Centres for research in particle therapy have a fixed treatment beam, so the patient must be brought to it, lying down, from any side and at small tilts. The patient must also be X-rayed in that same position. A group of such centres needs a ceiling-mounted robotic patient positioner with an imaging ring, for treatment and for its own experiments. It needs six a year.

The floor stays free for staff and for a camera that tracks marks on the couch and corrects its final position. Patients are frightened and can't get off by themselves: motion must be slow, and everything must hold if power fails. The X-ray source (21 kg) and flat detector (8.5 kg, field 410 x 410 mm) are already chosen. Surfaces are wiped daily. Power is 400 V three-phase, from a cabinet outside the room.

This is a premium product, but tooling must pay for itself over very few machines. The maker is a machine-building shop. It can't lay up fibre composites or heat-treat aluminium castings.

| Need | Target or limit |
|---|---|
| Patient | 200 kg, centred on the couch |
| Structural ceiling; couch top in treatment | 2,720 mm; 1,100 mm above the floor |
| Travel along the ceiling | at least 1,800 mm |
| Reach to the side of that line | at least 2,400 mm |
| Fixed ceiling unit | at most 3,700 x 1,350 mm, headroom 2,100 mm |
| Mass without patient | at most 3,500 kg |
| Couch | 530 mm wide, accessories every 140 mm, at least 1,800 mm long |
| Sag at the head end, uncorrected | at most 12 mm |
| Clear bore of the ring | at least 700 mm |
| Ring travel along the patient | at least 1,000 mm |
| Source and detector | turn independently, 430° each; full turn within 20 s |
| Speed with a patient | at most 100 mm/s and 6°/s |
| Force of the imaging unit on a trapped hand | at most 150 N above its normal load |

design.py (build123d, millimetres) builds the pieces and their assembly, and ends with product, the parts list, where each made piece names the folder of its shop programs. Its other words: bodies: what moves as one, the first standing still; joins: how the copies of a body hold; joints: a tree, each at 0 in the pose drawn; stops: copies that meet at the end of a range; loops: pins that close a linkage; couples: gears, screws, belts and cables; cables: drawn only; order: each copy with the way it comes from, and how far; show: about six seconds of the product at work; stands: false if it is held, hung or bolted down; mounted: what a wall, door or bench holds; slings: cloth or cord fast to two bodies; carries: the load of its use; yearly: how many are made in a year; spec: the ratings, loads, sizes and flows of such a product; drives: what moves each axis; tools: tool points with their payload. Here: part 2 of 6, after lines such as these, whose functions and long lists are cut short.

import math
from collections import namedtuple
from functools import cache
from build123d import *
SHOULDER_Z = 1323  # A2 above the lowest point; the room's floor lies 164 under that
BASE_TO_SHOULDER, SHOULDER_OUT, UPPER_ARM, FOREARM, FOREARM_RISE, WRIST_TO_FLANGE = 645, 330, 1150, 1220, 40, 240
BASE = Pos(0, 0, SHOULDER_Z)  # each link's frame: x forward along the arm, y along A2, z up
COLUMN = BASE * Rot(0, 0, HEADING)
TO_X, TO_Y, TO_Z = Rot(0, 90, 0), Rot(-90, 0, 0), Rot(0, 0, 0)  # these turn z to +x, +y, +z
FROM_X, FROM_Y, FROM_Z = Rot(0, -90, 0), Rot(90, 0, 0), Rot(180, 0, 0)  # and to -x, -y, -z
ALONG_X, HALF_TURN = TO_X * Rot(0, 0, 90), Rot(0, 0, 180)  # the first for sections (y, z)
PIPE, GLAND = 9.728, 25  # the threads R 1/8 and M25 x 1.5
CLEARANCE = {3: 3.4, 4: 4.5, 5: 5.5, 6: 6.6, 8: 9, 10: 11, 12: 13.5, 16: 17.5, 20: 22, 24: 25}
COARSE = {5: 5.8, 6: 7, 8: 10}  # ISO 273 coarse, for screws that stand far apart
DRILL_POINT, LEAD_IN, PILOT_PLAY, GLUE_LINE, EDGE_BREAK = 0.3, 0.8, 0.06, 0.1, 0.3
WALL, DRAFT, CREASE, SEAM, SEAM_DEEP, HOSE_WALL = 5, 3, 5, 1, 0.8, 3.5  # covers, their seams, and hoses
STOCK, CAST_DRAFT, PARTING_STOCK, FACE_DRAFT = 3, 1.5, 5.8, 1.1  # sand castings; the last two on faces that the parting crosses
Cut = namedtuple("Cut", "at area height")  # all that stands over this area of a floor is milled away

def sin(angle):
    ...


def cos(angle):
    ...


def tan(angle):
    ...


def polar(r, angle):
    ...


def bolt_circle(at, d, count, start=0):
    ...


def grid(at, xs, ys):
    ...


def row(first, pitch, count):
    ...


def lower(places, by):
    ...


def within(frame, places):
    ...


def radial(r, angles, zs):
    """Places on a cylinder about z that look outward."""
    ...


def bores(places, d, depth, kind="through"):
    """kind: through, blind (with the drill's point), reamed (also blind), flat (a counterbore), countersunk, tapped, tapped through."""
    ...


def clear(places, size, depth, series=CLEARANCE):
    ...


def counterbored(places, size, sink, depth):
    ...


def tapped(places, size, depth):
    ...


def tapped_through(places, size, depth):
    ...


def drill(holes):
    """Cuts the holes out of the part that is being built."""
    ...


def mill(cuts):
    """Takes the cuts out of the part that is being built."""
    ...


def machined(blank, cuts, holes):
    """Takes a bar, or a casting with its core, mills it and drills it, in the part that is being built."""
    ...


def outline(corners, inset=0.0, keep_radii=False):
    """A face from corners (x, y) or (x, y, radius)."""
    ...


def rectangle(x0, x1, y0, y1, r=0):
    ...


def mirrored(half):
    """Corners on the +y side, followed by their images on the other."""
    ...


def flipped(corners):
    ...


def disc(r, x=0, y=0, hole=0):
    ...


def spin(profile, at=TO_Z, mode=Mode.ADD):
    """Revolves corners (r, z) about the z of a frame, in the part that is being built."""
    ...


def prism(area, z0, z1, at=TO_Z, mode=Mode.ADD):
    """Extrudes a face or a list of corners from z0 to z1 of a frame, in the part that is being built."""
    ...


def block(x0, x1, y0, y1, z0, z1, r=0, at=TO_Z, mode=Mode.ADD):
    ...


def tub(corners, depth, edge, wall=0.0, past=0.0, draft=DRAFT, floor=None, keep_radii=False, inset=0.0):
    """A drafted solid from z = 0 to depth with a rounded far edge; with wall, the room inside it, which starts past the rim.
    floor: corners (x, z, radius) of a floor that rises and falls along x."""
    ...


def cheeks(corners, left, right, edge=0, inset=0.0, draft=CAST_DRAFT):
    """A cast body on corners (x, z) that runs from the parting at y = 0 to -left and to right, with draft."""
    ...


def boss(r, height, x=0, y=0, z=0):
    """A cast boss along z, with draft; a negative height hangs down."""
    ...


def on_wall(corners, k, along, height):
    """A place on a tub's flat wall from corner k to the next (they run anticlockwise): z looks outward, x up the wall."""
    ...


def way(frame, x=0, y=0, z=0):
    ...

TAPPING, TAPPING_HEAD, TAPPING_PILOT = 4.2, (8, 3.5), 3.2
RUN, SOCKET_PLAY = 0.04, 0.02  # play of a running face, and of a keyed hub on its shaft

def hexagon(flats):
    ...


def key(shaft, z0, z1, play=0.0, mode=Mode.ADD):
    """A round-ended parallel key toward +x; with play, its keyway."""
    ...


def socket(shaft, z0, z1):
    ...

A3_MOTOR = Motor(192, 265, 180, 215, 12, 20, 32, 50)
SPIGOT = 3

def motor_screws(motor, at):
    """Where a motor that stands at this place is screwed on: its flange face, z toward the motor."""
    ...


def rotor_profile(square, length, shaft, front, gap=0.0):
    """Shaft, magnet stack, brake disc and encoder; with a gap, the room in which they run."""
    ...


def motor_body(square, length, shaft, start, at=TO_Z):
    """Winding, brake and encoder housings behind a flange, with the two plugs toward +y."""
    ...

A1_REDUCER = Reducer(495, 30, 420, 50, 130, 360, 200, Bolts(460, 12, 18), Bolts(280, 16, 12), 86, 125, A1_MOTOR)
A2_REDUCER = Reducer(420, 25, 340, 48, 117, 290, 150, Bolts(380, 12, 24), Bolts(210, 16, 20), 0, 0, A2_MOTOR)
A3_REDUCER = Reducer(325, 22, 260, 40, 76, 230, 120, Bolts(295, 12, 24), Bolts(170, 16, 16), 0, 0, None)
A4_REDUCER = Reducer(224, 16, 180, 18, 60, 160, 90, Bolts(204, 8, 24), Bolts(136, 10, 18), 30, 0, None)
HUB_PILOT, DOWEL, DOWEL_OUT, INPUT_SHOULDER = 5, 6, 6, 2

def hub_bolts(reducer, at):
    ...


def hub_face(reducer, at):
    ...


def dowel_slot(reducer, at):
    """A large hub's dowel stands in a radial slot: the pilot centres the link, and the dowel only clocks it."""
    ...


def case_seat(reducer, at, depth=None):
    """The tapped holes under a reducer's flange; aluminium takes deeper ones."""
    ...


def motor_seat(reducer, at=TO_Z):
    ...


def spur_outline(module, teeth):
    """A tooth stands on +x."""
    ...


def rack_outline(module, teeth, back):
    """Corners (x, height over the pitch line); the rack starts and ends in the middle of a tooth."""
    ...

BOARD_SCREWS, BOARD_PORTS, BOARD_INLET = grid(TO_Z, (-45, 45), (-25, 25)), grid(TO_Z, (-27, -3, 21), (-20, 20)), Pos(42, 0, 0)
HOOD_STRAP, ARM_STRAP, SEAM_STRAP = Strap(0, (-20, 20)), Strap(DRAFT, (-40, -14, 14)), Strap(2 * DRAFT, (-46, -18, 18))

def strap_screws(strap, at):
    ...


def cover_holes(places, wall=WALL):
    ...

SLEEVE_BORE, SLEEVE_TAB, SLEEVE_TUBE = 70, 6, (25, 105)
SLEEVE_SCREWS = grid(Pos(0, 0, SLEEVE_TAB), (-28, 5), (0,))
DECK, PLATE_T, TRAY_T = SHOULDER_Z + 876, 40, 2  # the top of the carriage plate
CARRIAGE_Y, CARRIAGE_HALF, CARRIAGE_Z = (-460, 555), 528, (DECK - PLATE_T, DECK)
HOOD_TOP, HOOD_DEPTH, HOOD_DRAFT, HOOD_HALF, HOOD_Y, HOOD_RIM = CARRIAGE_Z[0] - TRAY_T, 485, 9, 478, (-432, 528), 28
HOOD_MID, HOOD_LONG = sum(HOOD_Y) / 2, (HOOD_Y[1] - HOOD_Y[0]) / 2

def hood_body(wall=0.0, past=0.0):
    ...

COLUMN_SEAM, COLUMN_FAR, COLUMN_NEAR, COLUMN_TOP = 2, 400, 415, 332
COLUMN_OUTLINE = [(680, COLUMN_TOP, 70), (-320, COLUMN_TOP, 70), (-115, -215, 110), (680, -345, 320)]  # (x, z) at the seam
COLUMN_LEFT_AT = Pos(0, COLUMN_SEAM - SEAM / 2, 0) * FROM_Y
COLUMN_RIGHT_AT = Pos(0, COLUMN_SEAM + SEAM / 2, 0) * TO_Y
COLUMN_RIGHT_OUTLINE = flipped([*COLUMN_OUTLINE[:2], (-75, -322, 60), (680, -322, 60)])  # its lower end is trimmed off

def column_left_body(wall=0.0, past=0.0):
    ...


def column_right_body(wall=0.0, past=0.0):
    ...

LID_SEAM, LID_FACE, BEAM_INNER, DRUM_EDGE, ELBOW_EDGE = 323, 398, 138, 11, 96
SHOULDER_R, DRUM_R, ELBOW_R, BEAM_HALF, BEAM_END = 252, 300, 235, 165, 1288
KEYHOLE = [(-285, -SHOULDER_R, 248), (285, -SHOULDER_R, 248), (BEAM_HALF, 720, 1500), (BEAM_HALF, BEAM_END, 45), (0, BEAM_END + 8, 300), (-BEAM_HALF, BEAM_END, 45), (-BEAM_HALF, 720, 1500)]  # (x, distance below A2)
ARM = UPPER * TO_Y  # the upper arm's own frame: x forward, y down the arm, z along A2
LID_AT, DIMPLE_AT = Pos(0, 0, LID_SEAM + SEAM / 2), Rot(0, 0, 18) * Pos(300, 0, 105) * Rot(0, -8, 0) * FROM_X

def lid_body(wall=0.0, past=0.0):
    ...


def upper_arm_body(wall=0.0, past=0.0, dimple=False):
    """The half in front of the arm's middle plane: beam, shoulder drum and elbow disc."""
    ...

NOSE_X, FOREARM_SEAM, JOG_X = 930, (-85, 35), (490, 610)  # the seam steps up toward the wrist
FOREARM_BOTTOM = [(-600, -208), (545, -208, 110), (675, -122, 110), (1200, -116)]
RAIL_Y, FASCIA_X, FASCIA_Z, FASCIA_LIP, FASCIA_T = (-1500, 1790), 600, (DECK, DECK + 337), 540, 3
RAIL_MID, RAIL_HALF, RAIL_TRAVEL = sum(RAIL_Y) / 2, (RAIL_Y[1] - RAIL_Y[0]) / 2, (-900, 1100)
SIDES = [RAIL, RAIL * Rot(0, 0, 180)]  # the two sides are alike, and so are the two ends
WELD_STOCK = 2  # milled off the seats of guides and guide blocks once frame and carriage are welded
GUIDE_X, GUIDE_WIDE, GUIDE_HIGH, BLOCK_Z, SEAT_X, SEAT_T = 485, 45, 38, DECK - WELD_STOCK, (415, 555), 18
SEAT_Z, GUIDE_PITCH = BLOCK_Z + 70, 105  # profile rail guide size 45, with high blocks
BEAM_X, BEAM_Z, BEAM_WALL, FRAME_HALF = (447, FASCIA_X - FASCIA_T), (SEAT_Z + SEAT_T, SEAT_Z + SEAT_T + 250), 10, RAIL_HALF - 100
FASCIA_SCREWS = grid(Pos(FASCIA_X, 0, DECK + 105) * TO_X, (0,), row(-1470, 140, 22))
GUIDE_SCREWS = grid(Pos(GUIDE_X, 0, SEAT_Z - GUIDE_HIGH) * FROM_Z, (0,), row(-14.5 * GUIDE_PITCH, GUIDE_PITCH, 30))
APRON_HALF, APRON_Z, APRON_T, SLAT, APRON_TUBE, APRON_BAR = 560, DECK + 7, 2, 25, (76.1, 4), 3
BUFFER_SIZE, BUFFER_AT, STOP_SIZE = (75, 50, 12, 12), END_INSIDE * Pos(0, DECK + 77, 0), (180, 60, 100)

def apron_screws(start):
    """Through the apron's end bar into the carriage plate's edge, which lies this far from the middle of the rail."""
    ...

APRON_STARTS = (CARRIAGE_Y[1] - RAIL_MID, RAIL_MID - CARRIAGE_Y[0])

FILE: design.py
def make_fascia():
    (x, t), (low, high) = (FASCIA_X, FASCIA_T), FASCIA_Z
    with BuildPart() as fascia:
        prism([(FASCIA_LIP, low), (x, low, 2 * t), (x, high), (x - t, high), (x - t, low + t, t), (FASCIA_LIP, low + t)], -RAIL_HALF, RAIL_HALF, FROM_Y)
        drill(clear(FASCIA_SCREWS, 8, t, COARSE))
    return fascia.part


def guide_section(play=0.0):
    w, low = GUIDE_WIDE / 2 + play, SEAT_Z - GUIDE_HIGH - play
    half = [(w, SEAT_Z), (w, low + 28), (w - 5, low + 23), (w - 5, low + 15 + 2 * play), (w, low + 10 + 2 * play), (w, low)]
    return [(GUIDE_X + x, z) for x, z in half] + [(GUIDE_X - x, z) for x, z in half[::-1]]


def make_guide_rail():
    with BuildPart() as rail:
        prism(guide_section(), 5 - FRAME_HALF, FRAME_HALF - 5, FROM_Y)
        drill(counterbored(GUIDE_SCREWS, 12, 17, GUIDE_HIGH))
    return rail.part


BLOCKS = [Pos(0, y, 0) * Rot(0, 0, turn) for turn in (0, 180) for y in (-380, 460)]
BLOCK_SCREWS = grid(Pos(GUIDE_X, 0, BLOCK_Z) * FROM_Z, (-30, 30), (-30, 30))
BLOCK_HOLES = tapped(BLOCK_SCREWS, 10, 16)


def make_guide_block():
    with BuildPart() as body:
        block(GUIDE_X - 43, GUIDE_X + 43, -70, 70, BLOCK_Z, SEAT_Z - 9)
        prism(guide_section(RUN), -70, 70, FROM_Y, Mode.SUBTRACT)
        drill(BLOCK_HOLES)
    return body.part


RACK_MODULE, RACK_TEETH, RACK_X, RACK_BACK, PINION_TEETH, PINION_Y, PINION_Z = 4, 176, (367, 407), 36, 20, 60, DECK + 82
RACK_LONG, RACK_Z = RACK_TEETH * math.pi * RACK_MODULE, PINION_Z + RACK_MODULE * PINION_TEETH / 2
RACK_AT = Pos(0, PINION_Y - 80.5 * math.pi * RACK_MODULE, 0)  # a tooth of the pinion stands in a gap
RACK_SCREWS = grid(Pos(RACK_X[0], 0, RACK_Z + 21) * FROM_X, (0,), row(60, 190, 12))
RACK_HOLES = counterbored(RACK_SCREWS, 8, 9, RACK_X[1] - RACK_X[0])
RACK_BAR_HOLES = tapped(lower(RACK_SCREWS, RACK_X[1] - RACK_X[0]), 8, 18)


def make_rack():
    with BuildPart() as rack:
        prism([(y, RACK_Z - h) for y, h in rack_outline(RACK_MODULE, RACK_TEETH, RACK_BACK)], *RACK_X, ALONG_X)
        drill(RACK_HOLES)
    return rack.part


RACK_LEDGE, SHIM_T = 10, 1  # the rack's back bears on a ledge, through a shim that is peeled to set the pinion's backlash
RACK_BAR_CUTS = [Cut(Pos(RACK_X[1], 0, 0) * FROM_X, outline(rectangle(RACK_Z - 20, RACK_Z + RACK_BACK + SHIM_T, -20, RACK_LONG + 20)), RACK_LEDGE)]


def rack_bar_blank():
    with BuildPart() as bar:
        block(RACK_X[1] - RACK_LEDGE, BEAM_X[0], 0, round(RACK_LONG), RACK_Z + 5, RACK_Z + 65)
    return bar.part


def make_rack_bar():
    with BuildPart() as bar:
        machined((rack_bar_blank(), None), RACK_BAR_CUTS, RACK_BAR_HOLES)
    return bar.part


def make_rack_shim():
    with BuildPart() as shim:
        block(RACK_X[1] - RACK_LEDGE, RACK_X[1], 0, round(RACK_LONG), RACK_Z + RACK_BACK, RACK_Z + RACK_BACK + SHIM_T)
    return shim.part


CHAIN_X, CHAIN_WIDE, CHAIN_HIGH, CHAIN_WALL, CHAIN_ENDS, CHAIN_TURN, CHAIN_TAB = (-400, -130), 58, 70, 1.6, (-20, -150), 560, 4
DRIVER_T, DRIVER_X = 6, CHAIN_X[1] + CHAIN_WIDE / 2
SHELF_X, SHELF_Y, SHELF_Z, SHELF_T = DRIVER_X - 3, (-950, 1450), DECK + 119, 4
SHELF_TOP = Pos(0, 0, SHELF_Z + SHELF_T)
CHAIN_FOOT = grid(SHELF_TOP, (CHAIN_X[0] - 12, CHAIN_X[0] + 12), (CHAIN_ENDS[0] - 14,))
CHAIN_HEAD = grid(SHELF_TOP * Pos(DRIVER_X, CHAIN_ENDS[1] - 14, CHAIN_HIGH / 2) * FROM_X, (-15, 15), (0,))
JUNCTION_AT = SHELF_TOP * Pos(-345, -330, 0)
JUNCTION_SCREWS = grid(FROM_Z, (-80, 80), (-130, 130))
JUNCTION_HOLES = tapped(JUNCTION_SCREWS, 6, 10)
SHELF_SCREWS = lower(within(JUNCTION_AT, JUNCTION_SCREWS), -SHELF_T)
SHELF_HOLES = clear(SHELF_SCREWS, 6, SHELF_T) + tapped_through(CHAIN_FOOT, 4, SHELF_T)


def make_chain_shelf():
    x, z, t = -BEAM_X[0], SHELF_Z, SHELF_T
    with BuildPart() as shelf:
        prism([(SHELF_X, z), (x, z, 2 * t), (x, z + 70), (x + t, z + 70), (x + t, z + t, t), (SHELF_X, z + t)], -SHELF_Y[1], -SHELF_Y[0], FROM_Y)
        drill(SHELF_HOLES)
    return shelf.part


def make_energy_chain():
    (a, b), w, r = CHAIN_X, CHAIN_WIDE / 2, (CHAIN_X[1] - CHAIN_X[0]) / 2

    def band(half):
        y0, y1 = CHAIN_ENDS
        return [(a - half, y0), (a - half, CHAIN_TURN + r + half, r + half), (b + half, CHAIN_TURN + r + half, r + half), (b + half, y1), (b - half, y1), (b - half, CHAIN_TURN + r - half, r - half), (a + half, CHAIN_TURN + r - half, r - half), (a + half, y0)]

    with BuildPart() as chain:
        prism(band(w), 0, CHAIN_HIGH, SHELF_TOP)
        prism(band(w - CHAIN_WALL), CHAIN_WALL, CHAIN_HIGH - CHAIN_WALL, SHELF_TOP, Mode.SUBTRACT)
        for x, start in zip(CHAIN_X, CHAIN_ENDS):  # the gaps between its links' cross bars
            for y in range(start + 70, CHAIN_TURN - 30, 56):
                block(x - w, x + w, y, y + 30, 10, CHAIN_HIGH - 10, at=SHELF_TOP, mode=Mode.SUBTRACT)
        block(a - w, a + w, CHAIN_ENDS[0] - 26, CHAIN_ENDS[0], 0, CHAIN_TAB, at=SHELF_TOP)
        block(DRIVER_X - CHAIN_TAB, DRIVER_X, CHAIN_ENDS[1] - 26, CHAIN_ENDS[1], 0, CHAIN_HIGH, at=SHELF_TOP)
        drill(clear(lower(CHAIN_FOOT, -CHAIN_TAB), 4, CHAIN_TAB) + clear(lower(CHAIN_HEAD, -CHAIN_TAB), 6, CHAIN_TAB))
    return chain.part


# The seven motors and their brakes share a heavy-duty modular socket of size 24 B
MOTOR_SOCKET_AT, MOTOR_SOCKET_FLANGE, MOTOR_SOCKET, MOTOR_SOCKET_WALL = Pos(-15, -150, 34) * FROM_Y, rectangle(-70, 70, -21.5, 21.5, 4), (rectangle(-60, 60, -21.5, 21.5, 6), 29), 4


def make_junction_box():
    frame, high = MOTOR_SOCKET
    with BuildPart() as box:
        block(-95, 155, -150, 150, 0, 68, 8)
        block(-89, 149, -144, 144, 4, 64, 4, mode=Mode.SUBTRACT)
        for at in JUNCTION_SCREWS:
            prism(disc(7), -17, 0, at)
        prism(MOTOR_SOCKET_FLANGE, 0, MOTOR_SOCKET_WALL, MOTOR_SOCKET_AT)
        prism(frame, 0, high, MOTOR_SOCKET_AT)
        prism(outline(frame, MOTOR_SOCKET_WALL), 0, high, MOTOR_SOCKET_AT, Mode.SUBTRACT)
        for x in (82, 128):  # sockets for the cabinet's data and imaging cables
            prism(disc(18, x, 34, 13), 150, 175, FROM_Y)
        drill(JUNCTION_HOLES)
    return box.part


# ---------------------------------------------------------------- carriage and hood, in the room's frame
PLATE_TOP = Pos(0, 0, DECK)
BASE_FACE, ADAPTER_SIZE, ADAPTER_OUT = SHOULDER_Z + BASE_TO_SHOULDER, 140, 275
CORNERS = [Rot(0, 0, turn) for turn in range(0, 360, 90)]
ADAPTER_BOLTS = [Pos(ADAPTER_OUT + s * 38, ADAPTER_OUT - s * 38, BASE_FACE) * FROM_Z for s in (-1, 1)]  # the arm's eight M24 base bolts
BASE_DOWEL, BASE_PIN = (16, 40), Pos(300, 300, BASE_FACE) * FROM_Z  # two opposite blocks carry a locating pin
ADAPTER_HOLES = tapped(ADAPTER_BOLTS, 24, 48) + bores([BASE_PIN], BASE_DOWEL[0], 24, "reamed")
HOOKS, HOOK_X, HOOK_T = [Pos(0, y, 0) * Rot(0, 0, turn) for turn in (0, 180) for y in (-190, 170)], (350, 410, 440), 20
HOOK_SCREWS = grid(PLATE_TOP * FROM_Z, (HOOK_X[0] + 15, HOOK_X[1] - 15), (0,))
HOOK_HOLES = tapped(HOOK_SCREWS, 10, 18)
STOPS = [PLATE_TOP * Pos(0, RAIL_MID + s * (FRAME_HALF - BUFFER_SIZE[1] - STOP_SIZE[1] / 2) - travel, 0) for s, travel in zip((-1, 1), RAIL_TRAVEL)]
DRIVE_T, DRIVE_AT = 20, Pos(RACK_X[0] - 36, PINION_Y, PINION_Z) * TO_X * Rot(0, 0, 180)  # the gearbox's face; its x points up
DRIVE_SQUARE, DRIVE_GEARS, DRIVE_MOTOR, DRIVE_SHAFT, DRIVE_SPIGOT = 130, 120, 240, 32, 90
DRIVE_BOLTS = bolt_circle(DRIVE_AT * FROM_Z, 150, 4, 45)
BRACKET_SCREWS = grid(PLATE_TOP * FROM_Z, (DRIVE_AT.position.X + DRIVE_T / 2,), row(-PINION_Y - 60, 40, 4))
BRACKET_HOLES = tapped(BRACKET_SCREWS, 10, 18) + tapped_through(DRIVE_BOLTS, 8, DRIVE_T)
PINION_AT, PINION_HUB, PINION_HUB_R, PINION_LONG = DRIVE_AT * Pos(0, 0, DRIVE_T + 2), 16, 30, 52
PINION_SCREW = Pos(0, 0, PINION_HUB / 2) * TO_X
PINION_HOLES = tapped_through([PINION_SCREW * Pos(0, 0, PINION_HUB_R)], 8, 11)
HOOD_SCREWS = [Pos(x, y, HOOD_TOP - WALL) * FROM_Z for x, y in [(HOOD_HALF + 15, 0), *mirrored([(HOOD_HALF - 5, HOOD_LONG - 5), (120, HOOD_LONG + 15)])]]
HOOD_HALVES = [Pos(0, HOOD_MID, 0) * Rot(0, 0, turn) for turn in (0, 180)]
HOOD_FIXINGS = [at * p for at in HOOD_HALVES for p in HOOD_SCREWS]
DRIVER_SCREWS = grid(PLATE_TOP, (DRIVER_X + 35,), (CHAIN_ENDS[1] - 45, CHAIN_ENDS[1] - 15))
CARRIAGE_EARTH = PLATE_TOP * Pos(-50, -120, 0)
APRON_SCREWS = [p for at, start in zip(SIDES, APRON_STARTS) for p in within(at, apron_screws(start))]
CARRIAGE_BOLTS = lower([at * p for places, screws in ((BLOCKS, lower(BLOCK_SCREWS, WELD_STOCK)), (HOOKS, HOOK_SCREWS), ([TO_Z], BRACKET_SCREWS)) for at in places for p in screws], -PLATE_T)
CARRIAGE_HOLES = counterbored(CARRIAGE_BOLTS, 10, 12, PLATE_T) + tapped(lower(HOOD_FIXINGS, WALL + TRAY_T) + DRIVER_SCREWS + lower(APRON_SCREWS, APRON_BAR) + [CARRIAGE_EARTH], 6, 14)


CARRIAGE_CUTS = [Cut(Pos(0, 0, BLOCK_Z), outline(rectangle(s * (GUIDE_X - 45), s * (CARRIAGE_HALF + 20), CARRIAGE_Y[0] - 20, CARRIAGE_Y[1] + 20)), WELD_STOCK) for s in (-1, 1)]


def carriage_blank():
    with BuildPart() as plate:
        block(-CARRIAGE_HALF, CARRIAGE_HALF, *CARRIAGE_Y, *CARRIAGE_Z)
        prism(disc(90), *CARRIAGE_Z, mode=Mode.SUBTRACT)
    return plate.part


def make_carriage_plate():
    with BuildPart() as plate:
        machined((carriage_blank(), None), CARRIAGE_CUTS, CARRIAGE_HOLES)
    return plate.part


def make_adapter_block():
    with BuildPart() as body:
        block(*[ADAPTER_OUT + s * ADAPTER_SIZE / 2 for s in (-1, 1, -1, 1)], BASE_FACE, CARRIAGE_Z[0])
        drill(ADAPTER_HOLES)
    return body.part


def make_stop_block():
    with BuildPart() as body:
        Box(*STOP_SIZE, align=(Align.CENTER, Align.CENTER, Align.MIN))
    return body.part


def make_catch_hook():
    (x0, x1, x2), low, ledge = HOOK_X, DECK, BEAM_Z[0] + 3
    with BuildPart() as hook:
        prism([(x0, low), (x1, low), (x1, ledge, 3), (x2, ledge, 2), (x2, ledge + 24, 8), (x0, ledge + 24, 25)], -HOOK_T / 2, HOOK_T / 2, FROM_Y)
        drill(HOOK_HOLES)
    return hook.part


def make_drive_bracket():
    with BuildPart() as bracket:
        prism(mirrored([(DECK - PINION_Z, 80), (70, 80, 15)]), 0, DRIVE_T, DRIVE_AT)
        prism(disc(DRIVE_SPIGOT / 2 + 0.3), 0, DRIVE_T, DRIVE_AT, Mode.SUBTRACT)
        drill(BRACKET_HOLES)
    return bracket.part


DRIVE_ROTOR_AT = Pos(0, 0, -DRIVE_GEARS)


def planet_carrier(gap=0.0):
    r = DRIVE_SHAFT / 2 + RUN * bool(gap)
    return [(0, DRIVE_T + 2 + PINION_LONG), (r, DRIVE_T + 2 + PINION_LONG), (r, gap - 45), (46 + gap, gap - 45), (46 + gap, 12 - DRIVE_GEARS - gap), (0, 12 - DRIVE_GEARS - gap)]


def make_drive_case():
    half = DRIVE_SQUARE / 2
    with BuildPart() as case:
        block(-half, half, -half, half, -12, 0, 8)
        spin([(0, 10), (DRIVE_SPIGOT / 2 - 1, 10), (DRIVE_SPIGOT / 2, 9), (DRIVE_SPIGOT / 2, 0), (58, 0), (58, -DRIVE_GEARS), (0, -DRIVE_GEARS)])
        motor_body(DRIVE_SQUARE, DRIVE_MOTOR, 24, 0, DRIVE_ROTOR_AT)
        prism(disc(12 + RUN), 0, 15, DRIVE_ROTOR_AT, Mode.SUBTRACT)
        spin(planet_carrier(0.5), mode=Mode.SUBTRACT)
        drill(clear(bolt_circle(TO_Z, 150, 4, 45), 8, 12))
    return case.part


def make_drive_rotor():
    with BuildPart() as rotor:
        spin(rotor_profile(DRIVE_SQUARE, DRIVE_MOTOR, 24, 40), DRIVE_ROTOR_AT)
    return rotor.part


def make_drive_output():
    with BuildPart() as shaft:
        spin(planet_carrier())
        prism(disc(12.5), 0, 40.5, DRIVE_ROTOR_AT, Mode.SUBTRACT)
        key(DRIVE_SHAFT, DRIVE_T + 4, DRIVE_T + PINION_LONG)
    return shaft.part


def make_rail_pinion():
    with BuildPart() as pinion:
        prism(spur_outline(RACK_MODULE, PINION_TEETH), PINION_HUB, PINION_LONG)
        prism(disc(PINION_HUB_R), 0, PINION_HUB)
        socket(DRIVE_SHAFT, 0, PINION_LONG)
        drill(PINION_HOLES)
    return pinion.part


DRIVER_HOLES = clear(lower(DRIVER_SCREWS, -DRIVER_T), 6, DRIVER_T) + tapped_through(CHAIN_HEAD, 6, DRIVER_T)


def make_chain_driver():
    x, t, high = DRIVER_X, DRIVER_T, SHELF_Z + SHELF_T + CHAIN_HIGH
    with BuildPart() as driver:
        prism([(x, high), (x, DECK, 2 * t), (x + 50, DECK), (x + 50, DECK + t), (x + t, DECK + t, t), (x + t, high)], -CHAIN_ENDS[1], 60 - CHAIN_ENDS[1], FROM_Y)
        drill(DRIVER_HOLES)
    return driver.part


TRAY_RIM = 20


def make_tray():
    (y0, y1), x, t, low = CARRIAGE_Y, CARRIAGE_HALF, TRAY_T, HOOD_TOP

    def channel(a, b):  # its sides stand clear of the plate's edges by the bend's radius
        return [(a - 2 * t, low + TRAY_RIM), (a - 2 * t, low, 2 * t), (b + 2 * t, low, 2 * t), (b + 2 * t, low + TRAY_RIM), (b + t, low + TRAY_RIM), (b + t, low + t, t), (a - t, low + t, t), (a - t, low + TRAY_RIM)]

    with BuildPart() as tray:
        prism(channel(-x, x), -y1 + 3, -y0 - 3, FROM_Y)
        prism(channel(y0, y1), 3 - x, x - 3, ALONG_X)
        block(-380, 380, -380, 380, low, low + t, 20, mode=Mode.SUBTRACT)
        drill(clear(lower(HOOD_FIXINGS, WALL), 6, t))
    return tray.part


HOOD_STRAPS = [Pos(0, s * (HOOD_LONG - depth * tan(HOOD_DRAFT)), HOOD_TOP - depth) * Rot(-s * (90 + HOOD_DRAFT), 0, 0) for s in (-1, 1) for depth in (85, 255, 425)]
HOOD_SEAM_SCREWS = [p for at in HOOD_STRAPS for p in strap_screws(HOOD_STRAP, at)]
HOOD_MOUTH = 286
HOOD_CUTS = [Cut(Pos(0, 0, HOOD_TOP - HOOD_DEPTH + WALL + 1) * FROM_Z, outline(rectangle(-HOOD_MOUTH, HOOD_MOUTH, -HOOD_MOUTH - HOOD_MID, HOOD_MOUTH + HOOD_MID, HOOD_MOUTH)), 10)]
HOOD_HOLES = clear(HOOD_SCREWS, 6, WALL) + cover_holes([p for p in HOOD_SEAM_SCREWS if p.position.X > 0])
HOOD_FORM_AT = Pos(0, 0, HOOD_TOP) * FROM_Z


@cache
def hood_shell():
    with BuildPart() as shell:
        add(hood_body().moved(HOOD_FORM_AT))
        add(hood_body(WALL, 5).moved(HOOD_FORM_AT), mode=Mode.SUBTRACT)
        block(-600, SEAM / 2, -600, 600, -10, 600, at=HOOD_FORM_AT, mode=Mode.SUBTRACT)
    return shell.part


def make_hood_half():
    with BuildPart() as half:
        add(hood_shell())
        mill(HOOD_CUTS)
        drill(HOOD_HOLES)
    return half.part


# ---------------------------------------------------------------- base and column
A1_AT = Pos(0, 0, 335) * Rot(0, 0, -90)  # in the column's frame: the reducer's case and motor turn with the column
A1_MOTOR_AT = motor_seat(A1_REDUCER, A1_AT)
BASE_HALF, BASE_FLANGE, BASE_FLOOR, BASE_LOW = 377, 40, 32, hub_face(A1_REDUCER, A1_AT).position.Z  # footprint 754 x 754
BASE_BOLTS = [BASE.inverse() * at * p for at in CORNERS for p in lower(ADAPTER_BOLTS, -BASE_FLANGE)]
BASE_HUB_BOLTS = lower(hub_bolts(A1_REDUCER, hub_face(A1_REDUCER, A1_AT)), -BASE_FLOOR)
BASE_PINS = [at * BASE_PIN for at in CORNERS[::2]]
BASE_SEATS, BASE_SEAT, BASE_SEAT_DEEP, BASE_SLOT_LONG = [BASE.inverse() * p * FROM_Z for p in BASE_PINS], BASE_DOWEL[0] + 0.05, 20, 19  # one pin locates the arm; the other only clocks it, in a radial slot
BASE_SLOT = Cut(BASE_SEATS[1] * Pos(0, 0, -BASE_SEAT_DEEP) * Rot(0, 0, 45), outline(rectangle(-BASE_SLOT_LONG / 2, BASE_SLOT_LONG / 2, -BASE_SEAT / 2, BASE_SEAT / 2, BASE_SEAT / 2)), BASE_SEAT_DEEP + 1)
BASE_HOLES = clear(BASE_BOLTS, 24, BASE_FLANGE) + clear(BASE_HUB_BOLTS, 16, BASE_FLOOR) + bores(BASE_SEATS[:1], BASE_SEAT, BASE_SEAT_DEEP, "reamed")
BASE_SPOTS, BASE_FLOOR_CUTS = [Cut(at, disc(21), 2 * STOCK) for at in BASE_BOLTS], [Cut(Pos(0, 0, BASE_LOW + BASE_FLOOR), disc(160), 2 * STOCK)]  # the screws' heads bear on milled faces
BASE_CUTS = [Cut(Pos(0, 0, BASE_TO_SHOULDER), disc(520), 10), Cut(Pos(0, 0, BASE_LOW) * FROM_Z, disc(215), 10), Cut(Pos(0, 0, BASE_LOW + HUB_PILOT + 1) * FROM_Z, disc((A1_REDUCER.pilot + PILOT_PLAY) / 2), 15), dowel_slot(A1_REDUCER, A1_AT)]


@cache
def base_casting():
    """The body as cast, and its core."""
    top, under, floor = BASE_TO_SHOULDER + STOCK, BASE_TO_SHOULDER - BASE_FLANGE - STOCK, BASE_LOW + BASE_FLOOR + STOCK
    with BuildPart() as body:
        add(tub(rectangle(-BASE_HALF, BASE_HALF, -BASE_HALF, BASE_HALF, 110), top - under, 0, draft=CAST_DRAFT).moved(Pos(0, 0, top) * FROM_Z))
        spin([(0, under + 5), (335, under + 5), (335, under - 1), (298, under - 1, 30), (198, BASE_LOW - STOCK), (0, BASE_LOW - STOCK)])
    with BuildPart() as core:
        spin([(0, top + 30), (289, top + 30), (290, top), (290, top - 12), (188, floor, 20), (62, floor), (60, BASE_LOW - 30), (0, BASE_LOW - 30)])
    return body.part, core.part


def make_base():
    with BuildPart() as base:
        machined(base_casting(), [*BASE_CUTS, BASE_SLOT, *BASE_SPOTS, *BASE_FLOOR_CUTS], BASE_HOLES)
    return base.part


A2_AT = Pos(SHOULDER_OUT, 3, 0) * TO_Y
A2_MOTOR_AT = motor_seat(A2_REDUCER, A2_AT)
CHEEK = [(-245, 312, 40), (-130, -115, 70), (575, -329, 245), (575, 312, 245)]  # (x, z)
CHEEK_DEEP, CHEEK_T, CHEEK_WALL, COLUMN_RING = 140, 42, 24, (262, 295)  # the ring's radius and underside
OUTRIGGER, OUTRIGGER_Y = rectangle(-213, -45, 122, 310, 25), 235
BALANCER_PIVOT, BALANCER_PIN = Pos(-170, OUTRIGGER_Y, 165) * TO_Y, Pos(*polar(162, 165), OUTRIGGER_Y)  # the second in the upper arm's frame
PIN_SHANK, PIN_DEEP, PIN_PRESS, PIN_D, PIN_COLLAR, PIN_JOURNAL, EYE_WIDE, PIN_WASHER, PIN_FILLET = 45, 65, 0.05, 40, 23, 40.5, 40, 4, 2
LEFT_POST, RIGHT_POST = 350, 175
LEFT_POSTS = [Pos(x, -COLUMN_FAR + WALL + LEFT_POST, z) * FROM_Y for x, z in ((-150, 120), (150, 190), (120, -130), (490, 170))]
RIGHT_POSTS = grid(Pos(0, OUTRIGGER_Y, 0) * TO_Y, (-71,), (-228, -200))
BULKHEAD_T, COLUMN_EARTH = 5, Pos(0, 0, 120) * TO_Y
BULKHEAD_SCREWS = [A2_AT * Pos(*polar(229, a), 0) for a in (-75, -45, -15)]
COLUMN_BOARD_AT = Pos(20, -CHEEK_T, 30) * FROM_Y * Pos(100, 0, 0) * Rot(0, 0, 90)


def pin_seat(at):
    """The bore for a balancer pin, relieved at its mouth for the pin's fillet."""
    return [Cut(at * Pos(0, 0, -PIN_DEEP - 1), disc(PIN_SHANK / 2), PIN_DEEP + 5), Cut(at * Pos(0, 0, -PIN_FILLET), disc(PIN_SHANK / 2 + PIN_FILLET), 5)]


COLUMN_CUTS = [
    Cut(A1_AT, disc(285), 15),
    Cut(A1_AT * Pos(0, 0, -A1_REDUCER.back - 1), disc((A1_REDUCER.body + PILOT_PLAY) / 2), 60),
    Cut(A2_AT, disc(255), 5),
    Cut(A2_AT * Pos(0, 0, -A2_REDUCER.back), disc((A2_REDUCER.body + PILOT_PLAY) / 2), 55),
    Cut(Pos(0, OUTRIGGER_Y, 0) * TO_Y, outline(rectangle(-228, -30, -250, -107)), 5),
    *pin_seat(BALANCER_PIVOT),
]

COLUMN_HOLES = case_seat(A1_REDUCER, A1_AT) + case_seat(A2_REDUCER, A2_AT) + tapped([*LEFT_POSTS, *RIGHT_POSTS, *BULKHEAD_SCREWS, COLUMN_EARTH], 6, 14) + tapped(within(COLUMN_BOARD_AT, BOARD_SCREWS), 3, 7)


@cache
def column_casting():
    (r, under), top, bore = COLUMN_RING, A1_AT.position.Z + PARTING_STOCK, A1_REDUCER.body / 2 - STOCK
    with BuildPart() as body:
        prism(disc(r), under, top + 10)
        add(cheeks(rectangle(-300, 300, under, top), 300, 300, draft=FACE_DRAFT), mode=Mode.INTERSECT)
        with BuildPart():
            add(cheeks(CHEEK, CHEEK_DEEP, 0, 8))
            add(tub(CHEEK, CHEEK_DEEP - CHEEK_T + 10, 0, 0, draft=-CAST_DRAFT, inset=CHEEK_WALL).moved(Pos(0, -CHEEK_T, 0) * FROM_Y), mode=Mode.SUBTRACT)
        add(cheeks(OUTRIGGER, 0, OUTRIGGER_Y + STOCK))
        add(boss(243, 3 + STOCK).moved(Pos(SHOULDER_OUT, 0, 0) * TO_Y))
        for post in LEFT_POSTS:
            add(boss(15, -post.position.Y - CHEEK_T + 2, z=post.position.Y + CHEEK_T - 2).moved(post))
    with BuildPart() as core:
        spin([(0, top + 50), (bore, top + 40), (bore, 276), (75, 270), (70, 175, 20), (0, 170)])
        block(-191, -80, 22, OUTRIGGER_Y - PIN_DEEP - 12, 146, 280, 15)
        prism(rectangle(30, 130, 190, 266, 15), -30, CHEEK_T + 30, FROM_Y)  # the cables' window
        spin([(0, 30), (166, 30), (167, 0), (165, -CHEEK_T - 30), (0, -CHEEK_T - 30)], Pos(SHOULDER_OUT, 0, 0) * TO_Y)
    return body.part, core.part


def make_column():
    with BuildPart() as column:
        machined(column_casting(), COLUMN_CUTS, COLUMN_HOLES)
    return column.part


# The counterbalance's 32 kN bend a pin with 155 MPa at its shank and 105 at its journal; the screw only keeps the eye on.
PIN_R, PIN_SHANK_R, PIN_END, PIN_COLLAR_R = PIN_D / 2 - 0.02, (PIN_SHANK + PIN_PRESS) / 2, PIN_COLLAR + PIN_JOURNAL, 28
PIN_PROFILE = [
    (0, -PIN_DEEP), (PIN_SHANK_R - LEAD_IN, -PIN_DEEP), (PIN_SHANK_R, 2 * LEAD_IN - PIN_DEEP), (PIN_SHANK_R, 0, PIN_FILLET), (PIN_COLLAR_R, 0),
    (PIN_COLLAR_R, PIN_COLLAR), (PIN_R, PIN_COLLAR, PIN_FILLET), (PIN_R, PIN_END - LEAD_IN), (PIN_R - LEAD_IN, PIN_END), (0, PIN_END),
]
PIN_HOLES = tapped([Pos(0, 0, PIN_END)], 12, 20)


def make_balancer_pin():
    with BuildPart() as pin:
        spin(PIN_PROFILE)
        drill(PIN_HOLES)
    return pin.part


def make_pin_washer():
    with BuildPart() as washer:
        prism(disc(PIN_COLLAR_R, hole=CLEARANCE[12] / 2), 0, PIN_WASHER)
    return washer.part


EYE_MIDDLE = Pos(0, 0, PIN_COLLAR + PIN_JOURNAL / 2)
PINS = [COLUMN * BALANCER_PIVOT, ARM * BALANCER_PIN]
BALANCER_WAY = (PINS[1].position - PINS[0].position).normalized()
BARREL_AT, ROD_AT = [Location(Plane((at * EYE_MIDDLE).position, way(ARM, z=1), BALANCER_WAY)) for at in PINS]  # x along the pins, z along the rod
BARREL_LONG, ROD_LONG, ROD_D, EYE_R = 328, 315, 36, 32


def balancer_eye(way):
    """A bushed eye about x, with its grease nipple toward this way of z."""
    r, half = PIN_D / 2 + 0.02, EYE_WIDE / 2
    prism(disc(EYE_R), -half, half, TO_X)
    prism(hexagon(7), way * (EYE_R - 1), way * (EYE_R + 8))
    spin([(0, -half), (r + PIN_FILLET, -half), (r, PIN_FILLET - half), (r, half - PIN_FILLET), (r + PIN_FILLET, half), (0, half)], TO_X, Mode.SUBTRACT)


def make_balancer_barrel():
    with BuildPart() as barrel:
        spin([(0, 25), (18, 25), (18, 34), (39, 42), (39, BARREL_LONG, 4), (0, BARREL_LONG)])
        spin([(0, 35), (36, 35, 35), (36, 150, 35), (0, 150)], Pos(82, 0, 0))  # nitrogen accumulator
        prism(disc(12), 0, 60, Pos(0, 0, 85) * TO_X)
        prism(disc(ROD_D / 2 + RUN), 46, BARREL_LONG, mode=Mode.SUBTRACT)
        balancer_eye(-1)
    return barrel.part


def make_balancer_rod():
    with BuildPart() as rod:
        prism(disc(ROD_D / 2), -ROD_LONG, -24)
        balancer_eye(1)
    return rod.part


BROW_Z, COLUMN_MOUTH, LID_GAP, FRONT_X = 220, COLUMN_RING[0] + 6, 10, COLUMN_OUTLINE[0][0]
LEFT_FRONT_SCREWS = [COLUMN_LEFT_AT * on_wall(COLUMN_OUTLINE, 3, z - COLUMN_OUTLINE[3][1], 32) for z in (72, 189)]
BROW_SCREW = COLUMN_RIGHT_AT * on_wall(COLUMN_RIGHT_OUTLINE, 3, COLUMN_TOP - 240, 22)
LEFT_SCREWS, RIGHT_SCREWS = lower(LEFT_POSTS, -LEFT_POST - WALL), lower(RIGHT_POSTS, -RIGHT_POST - WALL)
COLUMN_STRAPS = [COLUMN_RIGHT_AT * on_wall(COLUMN_RIGHT_OUTLINE, 1, along, -SEAM / 2) * Rot(0, -2 * DRAFT, 0) for along in (400, 560)]  # across the rear seam
COLUMN_SEAM_SCREWS = [strap_screws(SEAM_STRAP, at) for at in COLUMN_STRAPS]
MOUTH_CUT = Cut(Pos(0, 0, COLUMN_TOP - 42), disc(COLUMN_MOUTH), 45)
COLUMN_LEFT_CUTS, COLUMN_LEFT_HOLES = [MOUTH_CUT], clear(LEFT_SCREWS, 6, WALL) + cover_holes(LEFT_FRONT_SCREWS + [p for screws in COLUMN_SEAM_SCREWS for p in screws[:-1]])
SWING = [(FRONT_X + 30, -BROW_Z), (520, -BROW_Z, 12), (SHOULDER_OUT + 95, -SHOULDER_R - LID_GAP, 150), (-25, -SHOULDER_R - LID_GAP - 8, 265), (150, 260), (FRONT_X + 30, 260)]  # (x, -z): room for the arm
COLUMN_RIGHT_CUTS = [
    MOUTH_CUT,
    Cut(Pos(0, COLUMN_NEAR - 36, 0) * TO_Y, outline(SWING), 40),
    Cut(Pos(-160, 0, -100) * FROM_Z, outline(rectangle(-50, 130, WALL + 6 - COLUMN_NEAR, 20, 12)), 130),
    Cut(Pos(FRONT_X - 30, 0, 0) * TO_X, outline(rectangle(-BROW_Z, 260, -30, COLUMN_NEAR)), 35),
]
COLUMN_RIGHT_HOLES = clear(RIGHT_SCREWS, 6, WALL) + cover_holes([BROW_SCREW] + [screws[-1] for screws in COLUMN_SEAM_SCREWS])
RIGHT_LOW = -200


@cache
def column_left_shell():
    with BuildPart() as shell:
        add(column_left_body().moved(COLUMN_LEFT_AT))
        add(column_left_body(WALL, 5).moved(COLUMN_LEFT_AT), mode=Mode.SUBTRACT)
    return shell.part


@cache
def column_right_shell():
    with BuildPart() as shell:
        add(column_right_body().moved(COLUMN_RIGHT_AT))
        add(column_right_body(WALL, 5).moved(COLUMN_RIGHT_AT), mode=Mode.SUBTRACT)
        block(-400, 800, 0, 500, -600, RIGHT_LOW, mode=Mode.SUBTRACT)
    return shell.part


def trimmed(shell, cuts, holes):
    """Routs and drills a formed shell, in the part that is being built."""
    machined((shell, None), cuts, holes)


def make_left_column_cover():
    with BuildPart() as cover:
        trimmed(column_left_shell(), COLUMN_LEFT_CUTS, COLUMN_LEFT_HOLES)
    return cover.part


def make_right_column_cover():
    with BuildPart() as cover:
        trimmed(column_right_shell(), COLUMN_RIGHT_CUTS, COLUMN_RIGHT_HOLES)
    return cover.part


BULKHEAD_HOLES = clear(lower(BULKHEAD_SCREWS, -BULKHEAD_T), 6, BULKHEAD_T) + tapped_through(lower([*LEFT_FRONT_SCREWS, BROW_SCREW], WALL), 4, BULKHEAD_T)


def make_bulkhead():
    """Closes the corner between the left cover and the shoulder drum; its two tabs carry the covers' front screws."""
    t, y, bend = BULKHEAD_T, A2_AT.position.Y, FRONT_X - WALL - 3 * BULKHEAD_T
    with BuildPart() as plate:
        prism([(360, 200), (360, 322), (bend, 322, 62), (bend, 40), (540, 40)], -y - t, -y, FROM_Y)
        prism(disc(A2_REDUCER.flange / 2 + 3), -5, 10, A2_AT, Mode.SUBTRACT)
        for screw, side, (z0, z1) in ((LEFT_FRONT_SCREWS[0], -1, (50, 210)), (BROW_SCREW, 1, (225, 255))):
            wall = lambda v, inset: (screw.position.X - side * (v - screw.position.Y) * tan(DRAFT) - (WALL + inset) / cos(DRAFT), v)
            outer, inner, tip = y + t * (side < 0), y + t * (side > 0), screw.position.Y + side * 12
            end = wall(tip, 0)
            prism([(bend - 1, outer), (*wall(outer, 0), 2.5 * t), end, (end[0] - t * cos(DRAFT), tip - side * t * sin(DRAFT)), (*wall(inner, t), 1.5 * t), (bend - 1, inner)], z0, z1)
        drill(BULKHEAD_HOLES)
    return plate.part


# ---------------------------------------------------------------- upper arm, in its own frame
A3_AT = Pos(0, 112, 0) * TO_Y  # in the forearm's frame: the reducer's case and motor turn with the forearm
A2_IN_ARM, A3_IN_ARM = Pos(0, 0, A2_AT.position.Y), Pos(0, UPPER_ARM, A3_AT.position.Y)
LINK_PARTING, LINK_INNER, LINK_OUTER, LINK_WALL = OUTRIGGER_Y - 4, 185, 305, 18
SHOULDER_FACE, ELBOW_FACE = hub_face(A2_REDUCER, A2_IN_ARM).position.Z, hub_face(A3_REDUCER, A3_IN_ARM).position.Z
SHOULDER_BOSS, ELBOW_BOSS, PIN_BOSS, HUB_FLOOR, ELBOW_TOP, EAR_TOP, EAR_UNDER = 180, 130, 42, 34, 280, 243, 18
LINK_OUTLINE = [(-150, 60, 20), (150, 60, 20), (112, 620, 900), (122, UPPER_ARM, 10), (-122, UPPER_ARM, 10), (-112, 620, 900)]
LINK_BACK = [(-138, 195, 60), (138, 195, 60), (111, 620, 900), (118, UPPER_ARM - 40, 30), (-118, UPPER_ARM - 40, 30), (-111, 620, 900)]
LID_POST = LID_FACE - WALL - EAR_TOP
LID_POSTS = [Pos(s * x, y, EAR_TOP) for x, y in ((158, 198), (126, 888)) for s in (-1, 1)]
BRACKET_SCREW = Pos(158, 228, EAR_TOP)
CLAMP_AT, CLAMP_SIZE, CLAMP_T, LINK_EARTH = Pos(0, 470, LINK_OUTER), (56, 73), 4, Pos(-72, 270, LINK_OUTER)
CLAMP_SCREWS = grid(TO_Z, (-42, 42), (0,))
ELBOW_SPIGOT_AT = Pos(95, 1232, ELBOW_TOP) * Rot(0, 0, 90)
SHOULDER_BOLTS, ELBOW_BOLTS = [lower(hub_bolts(r, hub_face(r, at)), -HUB_FLOOR) for r, at in ((A2_REDUCER, A2_IN_ARM), (A3_REDUCER, A3_IN_ARM))]
LINK_CUTS = [
    Cut(Pos(0, 0, SHOULDER_FACE) * FROM_Z, disc(195), 5),
    Cut(Pos(0, 0, SHOULDER_FACE + HUB_PILOT + 1) * FROM_Z, disc((A2_REDUCER.pilot + PILOT_PLAY) / 2), 12),
    Cut(Pos(0, UPPER_ARM, ELBOW_FACE) * FROM_Z, disc(140), 8),
    Cut(Pos(0, UPPER_ARM, ELBOW_FACE + HUB_PILOT + 1) * FROM_Z, disc((A3_REDUCER.pilot + PILOT_PLAY) / 2), 12),
    dowel_slot(A2_REDUCER, A2_IN_ARM),
    dowel_slot(A3_REDUCER, A3_IN_ARM),
    Cut(BALANCER_PIN, disc(PIN_BOSS + 6), 5),
    *pin_seat(BALANCER_PIN),
    *[Cut(Pos(0, y, face + HUB_FLOOR), disc(r.hub_bolts.circle / 2 + 13), STOCK + 1) for y, face, r in ((0, SHOULDER_FACE, A2_REDUCER), (UPPER_ARM, ELBOW_FACE, A3_REDUCER))],  # under the hub screws' heads
]
LINK_HOLES = (
    clear(SHOULDER_BOLTS, 16, HUB_FLOOR) + clear(ELBOW_BOLTS, 16, HUB_FLOOR)
    + tapped_through(LID_POSTS, 6, EAR_TOP - LINK_PARTING + EAR_UNDER) + tapped([BRACKET_SCREW, *lower(within(ELBOW_SPIGOT_AT, SLEEVE_SCREWS), SLEEVE_TAB)], 6, 14)
    + tapped([*within(CLAMP_AT, CLAMP_SCREWS), LINK_EARTH], 6, 11)
)


@cache
def link_casting():
    mid, (x, y, _) = Pos(0, 0, LINK_PARTING), ELBOW_SPIGOT_AT.position
    ears = [(rectangle(100, 176, 180, 246, 16), EAR_TOP), (rectangle(-176, -100, 180, 216, 16), EAR_TOP), (rectangle(-143, 143, 871, 905, 16), EAR_TOP), (rectangle(x - 18, x + 18, y - 46, y + 22, 16), ELBOW_TOP)]
    with BuildPart() as body:
        add(tub(flipped(LINK_OUTLINE), LINK_PARTING - LINK_INNER, 9, draft=CAST_DRAFT).moved(mid * FROM_Z))
        add(tub(LINK_BACK, LINK_OUTER - LINK_PARTING, 22, draft=CAST_DRAFT).moved(mid))
        add(boss(SHOULDER_BOSS, SHOULDER_FACE - STOCK - LINK_PARTING).moved(mid))
        for face in (OUTRIGGER_Y + STOCK, OUTRIGGER_Y - PIN_DEEP - 12):
            add(boss(PIN_BOSS, face - LINK_PARTING, *tuple(BALANCER_PIN.position)[:2]).moved(mid))
        for face in (ELBOW_FACE - STOCK - 1, ELBOW_TOP):
            add(boss(ELBOW_BOSS, face - LINK_PARTING, 0, UPPER_ARM).moved(mid))
        for corners, top in ears:
            add(tub(corners, top - LINK_PARTING, 0, draft=CAST_DRAFT).moved(mid))
            add(tub(flipped(corners), EAR_UNDER, 0, draft=CAST_DRAFT).moved(mid * FROM_Z))
    with BuildPart() as core:
        block(-90, 90, 215, 1000, LINK_INNER + LINK_WALL, LINK_OUTER - LINK_WALL, 40)
        fillet(core.edges().group_by(Axis.Z)[0] + core.edges().group_by(Axis.Z)[-1], 15)
        for y in (330, 620, 900):  # the core's prints leave these openings
            add(boss(42, 60, 0, y, LINK_OUTER - 30))
        for y, face, r, pilot, top in ((0, SHOULDER_FACE, 121, 55, LINK_PARTING + 30), (UPPER_ARM, ELBOW_FACE, 100, 45, LINK_OUTER + 25)):
            spin([(0, top), (r, top), (r + 3, LINK_PARTING), (r + 2, face + HUB_FLOOR + STOCK, 4), (pilot, face + HUB_FLOOR + STOCK), (pilot - 2, face - 25), (0, face - 25)], Pos(0, y, 0))
    return body.part, core.part


def make_link_arm():
    with BuildPart() as arm:
        machined(link_casting(), LINK_CUTS, LINK_HOLES)
    return arm.part


def make_cable_clamp():
    """Grips the loom between the slack for A2 and the slack for A3."""
    half, high = CLAMP_SIZE[0] / 2, CLAMP_SIZE[1]
    with BuildPart() as clamp:
        block(-half - 24, half + 24, -12, 12, 0, CLAMP_T, 4)
        prism([(-half - CLAMP_T, 0), (half + CLAMP_T, 0), (half + CLAMP_T, high + CLAMP_T, 19), (-half - CLAMP_T, high + CLAMP_T, 19)], -12, 12, FROM_Y)
        prism(rectangle(-half, half, high - 2 * half, high, 15), -12, 12, FROM_Y, Mode.SUBTRACT)
        drill(clear(lower(CLAMP_SCREWS, -CLAMP_T), 6, CLAMP_T))
    return clamp.part


def on_side(y, z):
    """A place on the front wall of the upper arm's cover: z looks outward, x toward the lid."""
    k = 1 if y < KEYHOLE[2][1] else 2
    (x0, y0), (x1, y1) = KEYHOLE[k][:2], KEYHOLE[k + 1][:2]
    return Location(Plane((x0 + (x1 - x0) * (y - y0) / (y1 - y0), y, z), (0, 0, 1), (y1 - y0, x0 - x1, 0)))


def behind(at):
    """The same place on the rear wall."""
    plane = Plane(at)
    return Location(Plane(*[(-v.X, v.Y, v.Z) for v in (plane.origin, plane.x_dir, plane.z_dir)]))


FRONT_STRAPS = [on_side(y, LID_SEAM) for y in (45, 550, 1140)]
REAR_STRAPS = [behind(at) for at in (on_side(260, LID_SEAM), *FRONT_STRAPS[1:])]
FRONT_SEAM_SCREWS, REAR_SEAM_SCREWS = [[p for at in straps for p in strap_screws(ARM_STRAP, at)] for straps in (FRONT_STRAPS, REAR_STRAPS)]
FRONT_BRACKET_SCREWS = [on_side(210, z) for z in (229, 305)]
LID_SCREWS = lower(LID_POSTS, -LID_POST - WALL)
ELBOW_HOLE_CUT = Cut(Pos(0, UPPER_ARM, ELBOW_EDGE + 15) * FROM_Z, disc(A3_REDUCER.flange / 2 + 8), 25)
ELBOW_SLOT, SLOT_Z, SLOT_R = rectangle(52, 200, 1210, 1330), LID_SEAM - 8, 40  # the cable sleeve leaves through the corner of cover and lid
SLOT_END = Cut(Pos(BEAM_HALF - 15, 0, 0) * ALONG_X, outline(rectangle(ELBOW_SLOT[0][1] - SLOT_R, 1270, SLOT_Z - SLOT_R, SLOT_Z + SLOT_R, SLOT_R - 1)), 20)
SHOULDER_SLOT = Cut(Rot(0, 0, -42) * Pos(195, 0, 0) * ALONG_X, outline(rectangle(-125, 125, 252, LID_SEAM + 40, 25)), 100)
FRONT_CUTS = [ELBOW_HOLE_CUT, Cut(Pos(0, 0, SLOT_Z - SLOT_R), outline(ELBOW_SLOT), 50), SLOT_END, SHOULDER_SLOT]
LID_CUTS = [Cut(Pos(0, 0, SLOT_Z + SLOT_R) * FROM_Z, outline(flipped(ELBOW_SLOT)), 35), SLOT_END]
REAR_CUTS = [ELBOW_HOLE_CUT, Cut(Pos(0, 0, OUTRIGGER_Y - 3), outline([(30, -300), (30, -200), (-200, 205), (-300, 205), (-300, -300)]), 95)]  # the balancer's way
FRONT_HOLES = cover_holes([p for p in FRONT_SEAM_SCREWS if p.position.Z < LID_SEAM] + FRONT_BRACKET_SCREWS)
REAR_HOLES = cover_holes([p for p in REAR_SEAM_SCREWS if p.position.Z < LID_SEAM])
LID_HOLES = cover_holes([p for p in FRONT_SEAM_SCREWS + REAR_SEAM_SCREWS if p.position.Z > LID_SEAM]) + clear(LID_SCREWS, 6, WALL)


@cache
def upper_arm_shell(front):
    with BuildPart() as shell:
        add(upper_arm_body(dimple=front))
        add(upper_arm_body(WALL, 20, front), mode=Mode.SUBTRACT)
        if not front:
            mirror(about=Plane.YZ, mode=Mode.REPLACE)
    return shell.part


@cache
def lid_shell():
    with BuildPart() as shell:
        add(lid_body().moved(LID_AT))
        add(lid_body(WALL, 5).moved(LID_AT), mode=Mode.SUBTRACT)
    return shell.part


def make_front_arm_cover():
    with BuildPart() as cover:
        trimmed(upper_arm_shell(True), FRONT_CUTS, FRONT_HOLES)
    return cover.part


def make_rear_arm_cover():
    with BuildPart() as cover:
        trimmed(upper_arm_shell(False), REAR_CUTS, REAR_HOLES)
    return cover.part


def make_arm_lid():
    with BuildPart() as lid:
        trimmed(lid_shell(), LID_CUTS, LID_HOLES)
    return lid.part


COVER_BRACKET_T = 8


def make_cover_bracket():
    x, y, z = BRACKET_SCREW.position
    with BuildPart() as bracket:
        block(-8, 86, -22, 10, -WALL - 13, -WALL, 4, FRONT_BRACKET_SCREWS[0])
        block(x - 12, x + 58, y - 12, y + 12, z, z + COVER_BRACKET_T, 4)
        drill(bores(FRONT_BRACKET_SCREWS, TAPPING_PILOT, 18) + clear(lower([BRACKET_SCREW], -COVER_BRACKET_T), 6, COVER_BRACKET_T))
    return bracket.part


# ---------------------------------------------------------------- forearm
TUBE_AXIS = Pos(0, 0, FOREARM_RISE) * TO_X  # z along A4 from the elbow, x down
HOUSING_REAR, HOUSING_HALF, MOTOR_PLATE_T, A4_FLANGE_R, A4_FLANGE_FLAT = -172, 75, 24, 136, 110
A4_AT = TUBE_AXIS * Pos(0, 0, 880)
A3_MOTOR_AT = Pos(0, -HOUSING_HALF, 0) * TO_Y
GEAR_MODULE, GEAR_TEETH, GEAR_WIDE, GEAR_HUB, GEAR_HUB_R = 3, 38, 16, 14, 30
GEAR_APART = GEAR_MODULE * GEAR_TEETH
PLATE_FACE = TUBE_AXIS * Pos(0, 0, HOUSING_REAR)
A5_MOTOR_AT, A4_MOTOR_AT = [PLATE_FACE * Pos(x, 0, -MOTOR_PLATE_T) for x in (0, GEAR_APART)]
GEAR_CASE = rectangle(-HOUSING_HALF, GEAR_APART + HOUSING_HALF, -HOUSING_HALF, HOUSING_HALF, HOUSING_HALF)
MOTOR_PLATE_SCREWS = [PLATE_FACE * Pos(x, y, 0) * FROM_Z for x, y in [(-69, 0), (GEAR_APART + 69, 0), *[(x, s * 69) for x in (0, GEAR_APART / 2, GEAR_APART) for s in (-1, 1)]]]
PLATE_DOWEL, PLATE_PINS = (6, 16), [PLATE_FACE * Pos(GEAR_APART * (2 + s) / 4, s * 69, 0) * FROM_Z for s in (-1, 1)]
# A wall shuts the two gears into a bath of 0.15 l of oil, in which the lower one dips, with a shaft seal on the tube gear's hub.
# The motor plate and its motors go on with flange sealant, and retaining compound fills the tube gear's keyway.
GEAR_WALL, SEAL, OIL_PLUG_LONG = (-138, -124), (2 * GEAR_HUB_R, 75, 8), 8
SEAL_AT = TUBE_AXIS * Pos(0, 0, GEAR_WALL[0])
OIL_PLUGS = [TUBE_AXIS * Pos(x, 0, 0) * radial(HOUSING_HALF, [angle], [-155])[0] for x, angle in ((0, 155), (GEAR_APART, 20))]  # filler and drain
NOSE_POST, NOSE_T = NOSE_X - 880, 3
NOSE_POSTS = grid(A4_AT, (-112, 112), (-55, 55))
PADS = [(rectangle(364, 396, -103, 0), 48), (rectangle(-16, 16, -173, -120), 45), (rectangle(428, 452, -103, 0), 48)]  # (x, z), and half their width
FOREARM_SPIGOT_AT = Pos(380, 5, PADS[0][0][0][1]) * Rot(0, 0, 90) * FROM_Z
FLOOR_Z = FOREARM_BOTTOM[0][1]
FRONT_POSTS, REAR_POSTS = grid(Pos(0, 0, PADS[0][0][0][1]) * FROM_Z, (440,), (30,)), grid(Pos(0, 0, PADS[1][0][0][1]) * FROM_Z, (0,), (-28, 28))
FRONT_POST, REAR_POST = [posts[0].position.Z - FLOOR_Z - WALL for posts in (FRONT_POSTS, REAR_POSTS)]
HOUSING_EARTH = Pos(440, 20, PADS[2][0][0][1]) * FROM_Z * Rot(0, 0, 90)
A3_MOTOR_SCREWS, A3_WALL = motor_screws(A3_MOTOR, A3_MOTOR_AT), 27
HOUSING_DRUM = (142, 167)  # its radii: the wall is thick enough to feed the motor's wall and the gussets as the casting freezes
HOUSING_CUTS = [
    Cut(A4_AT, disc(A4_FLANGE_R + 15), 12),
    Cut(A4_AT * Pos(0, 0, -A4_REDUCER.back - 2), disc((A4_REDUCER.body + PILOT_PLAY) / 2), 30),
    Cut(PLATE_FACE * FROM_Z, outline(GEAR_CASE, -15), 10),
    Cut(SEAL_AT * Pos(0, 0, SEAL[2]) * FROM_Z, disc(SEAL[1] / 2), SEAL[2] + 1),
    Cut(A3_AT, disc(180), 5),
    Cut(A3_AT * Pos(0, 0, -52), disc((A3_REDUCER.body + PILOT_PLAY) / 2), 58),
    Cut(A3_MOTOR_AT * FROM_Z, disc(150), 5),
    Cut(A3_MOTOR_AT * FROM_Z * Pos(0, 0, -SPIGOT - 1), disc((A3_MOTOR.spigot + PILOT_PLAY) / 2), 10),
]
HOUSING_HOLES = (
    case_seat(A3_REDUCER, A3_AT, 35) + case_seat(A4_REDUCER, A4_AT, 26) + tapped_through(A3_MOTOR_SCREWS, 12, A3_WALL) + tapped_through(OIL_PLUGS, PIPE, 12) + bores(PLATE_PINS, PLATE_DOWEL[0], 10, "reamed")
    + tapped([*MOTOR_PLATE_SCREWS, *NOSE_POSTS, *FRONT_POSTS, *REAR_POSTS, HOUSING_EARTH, *lower(within(FOREARM_SPIGOT_AT, SLEEVE_SCREWS), SLEEVE_TAB)], 6, 14)
)
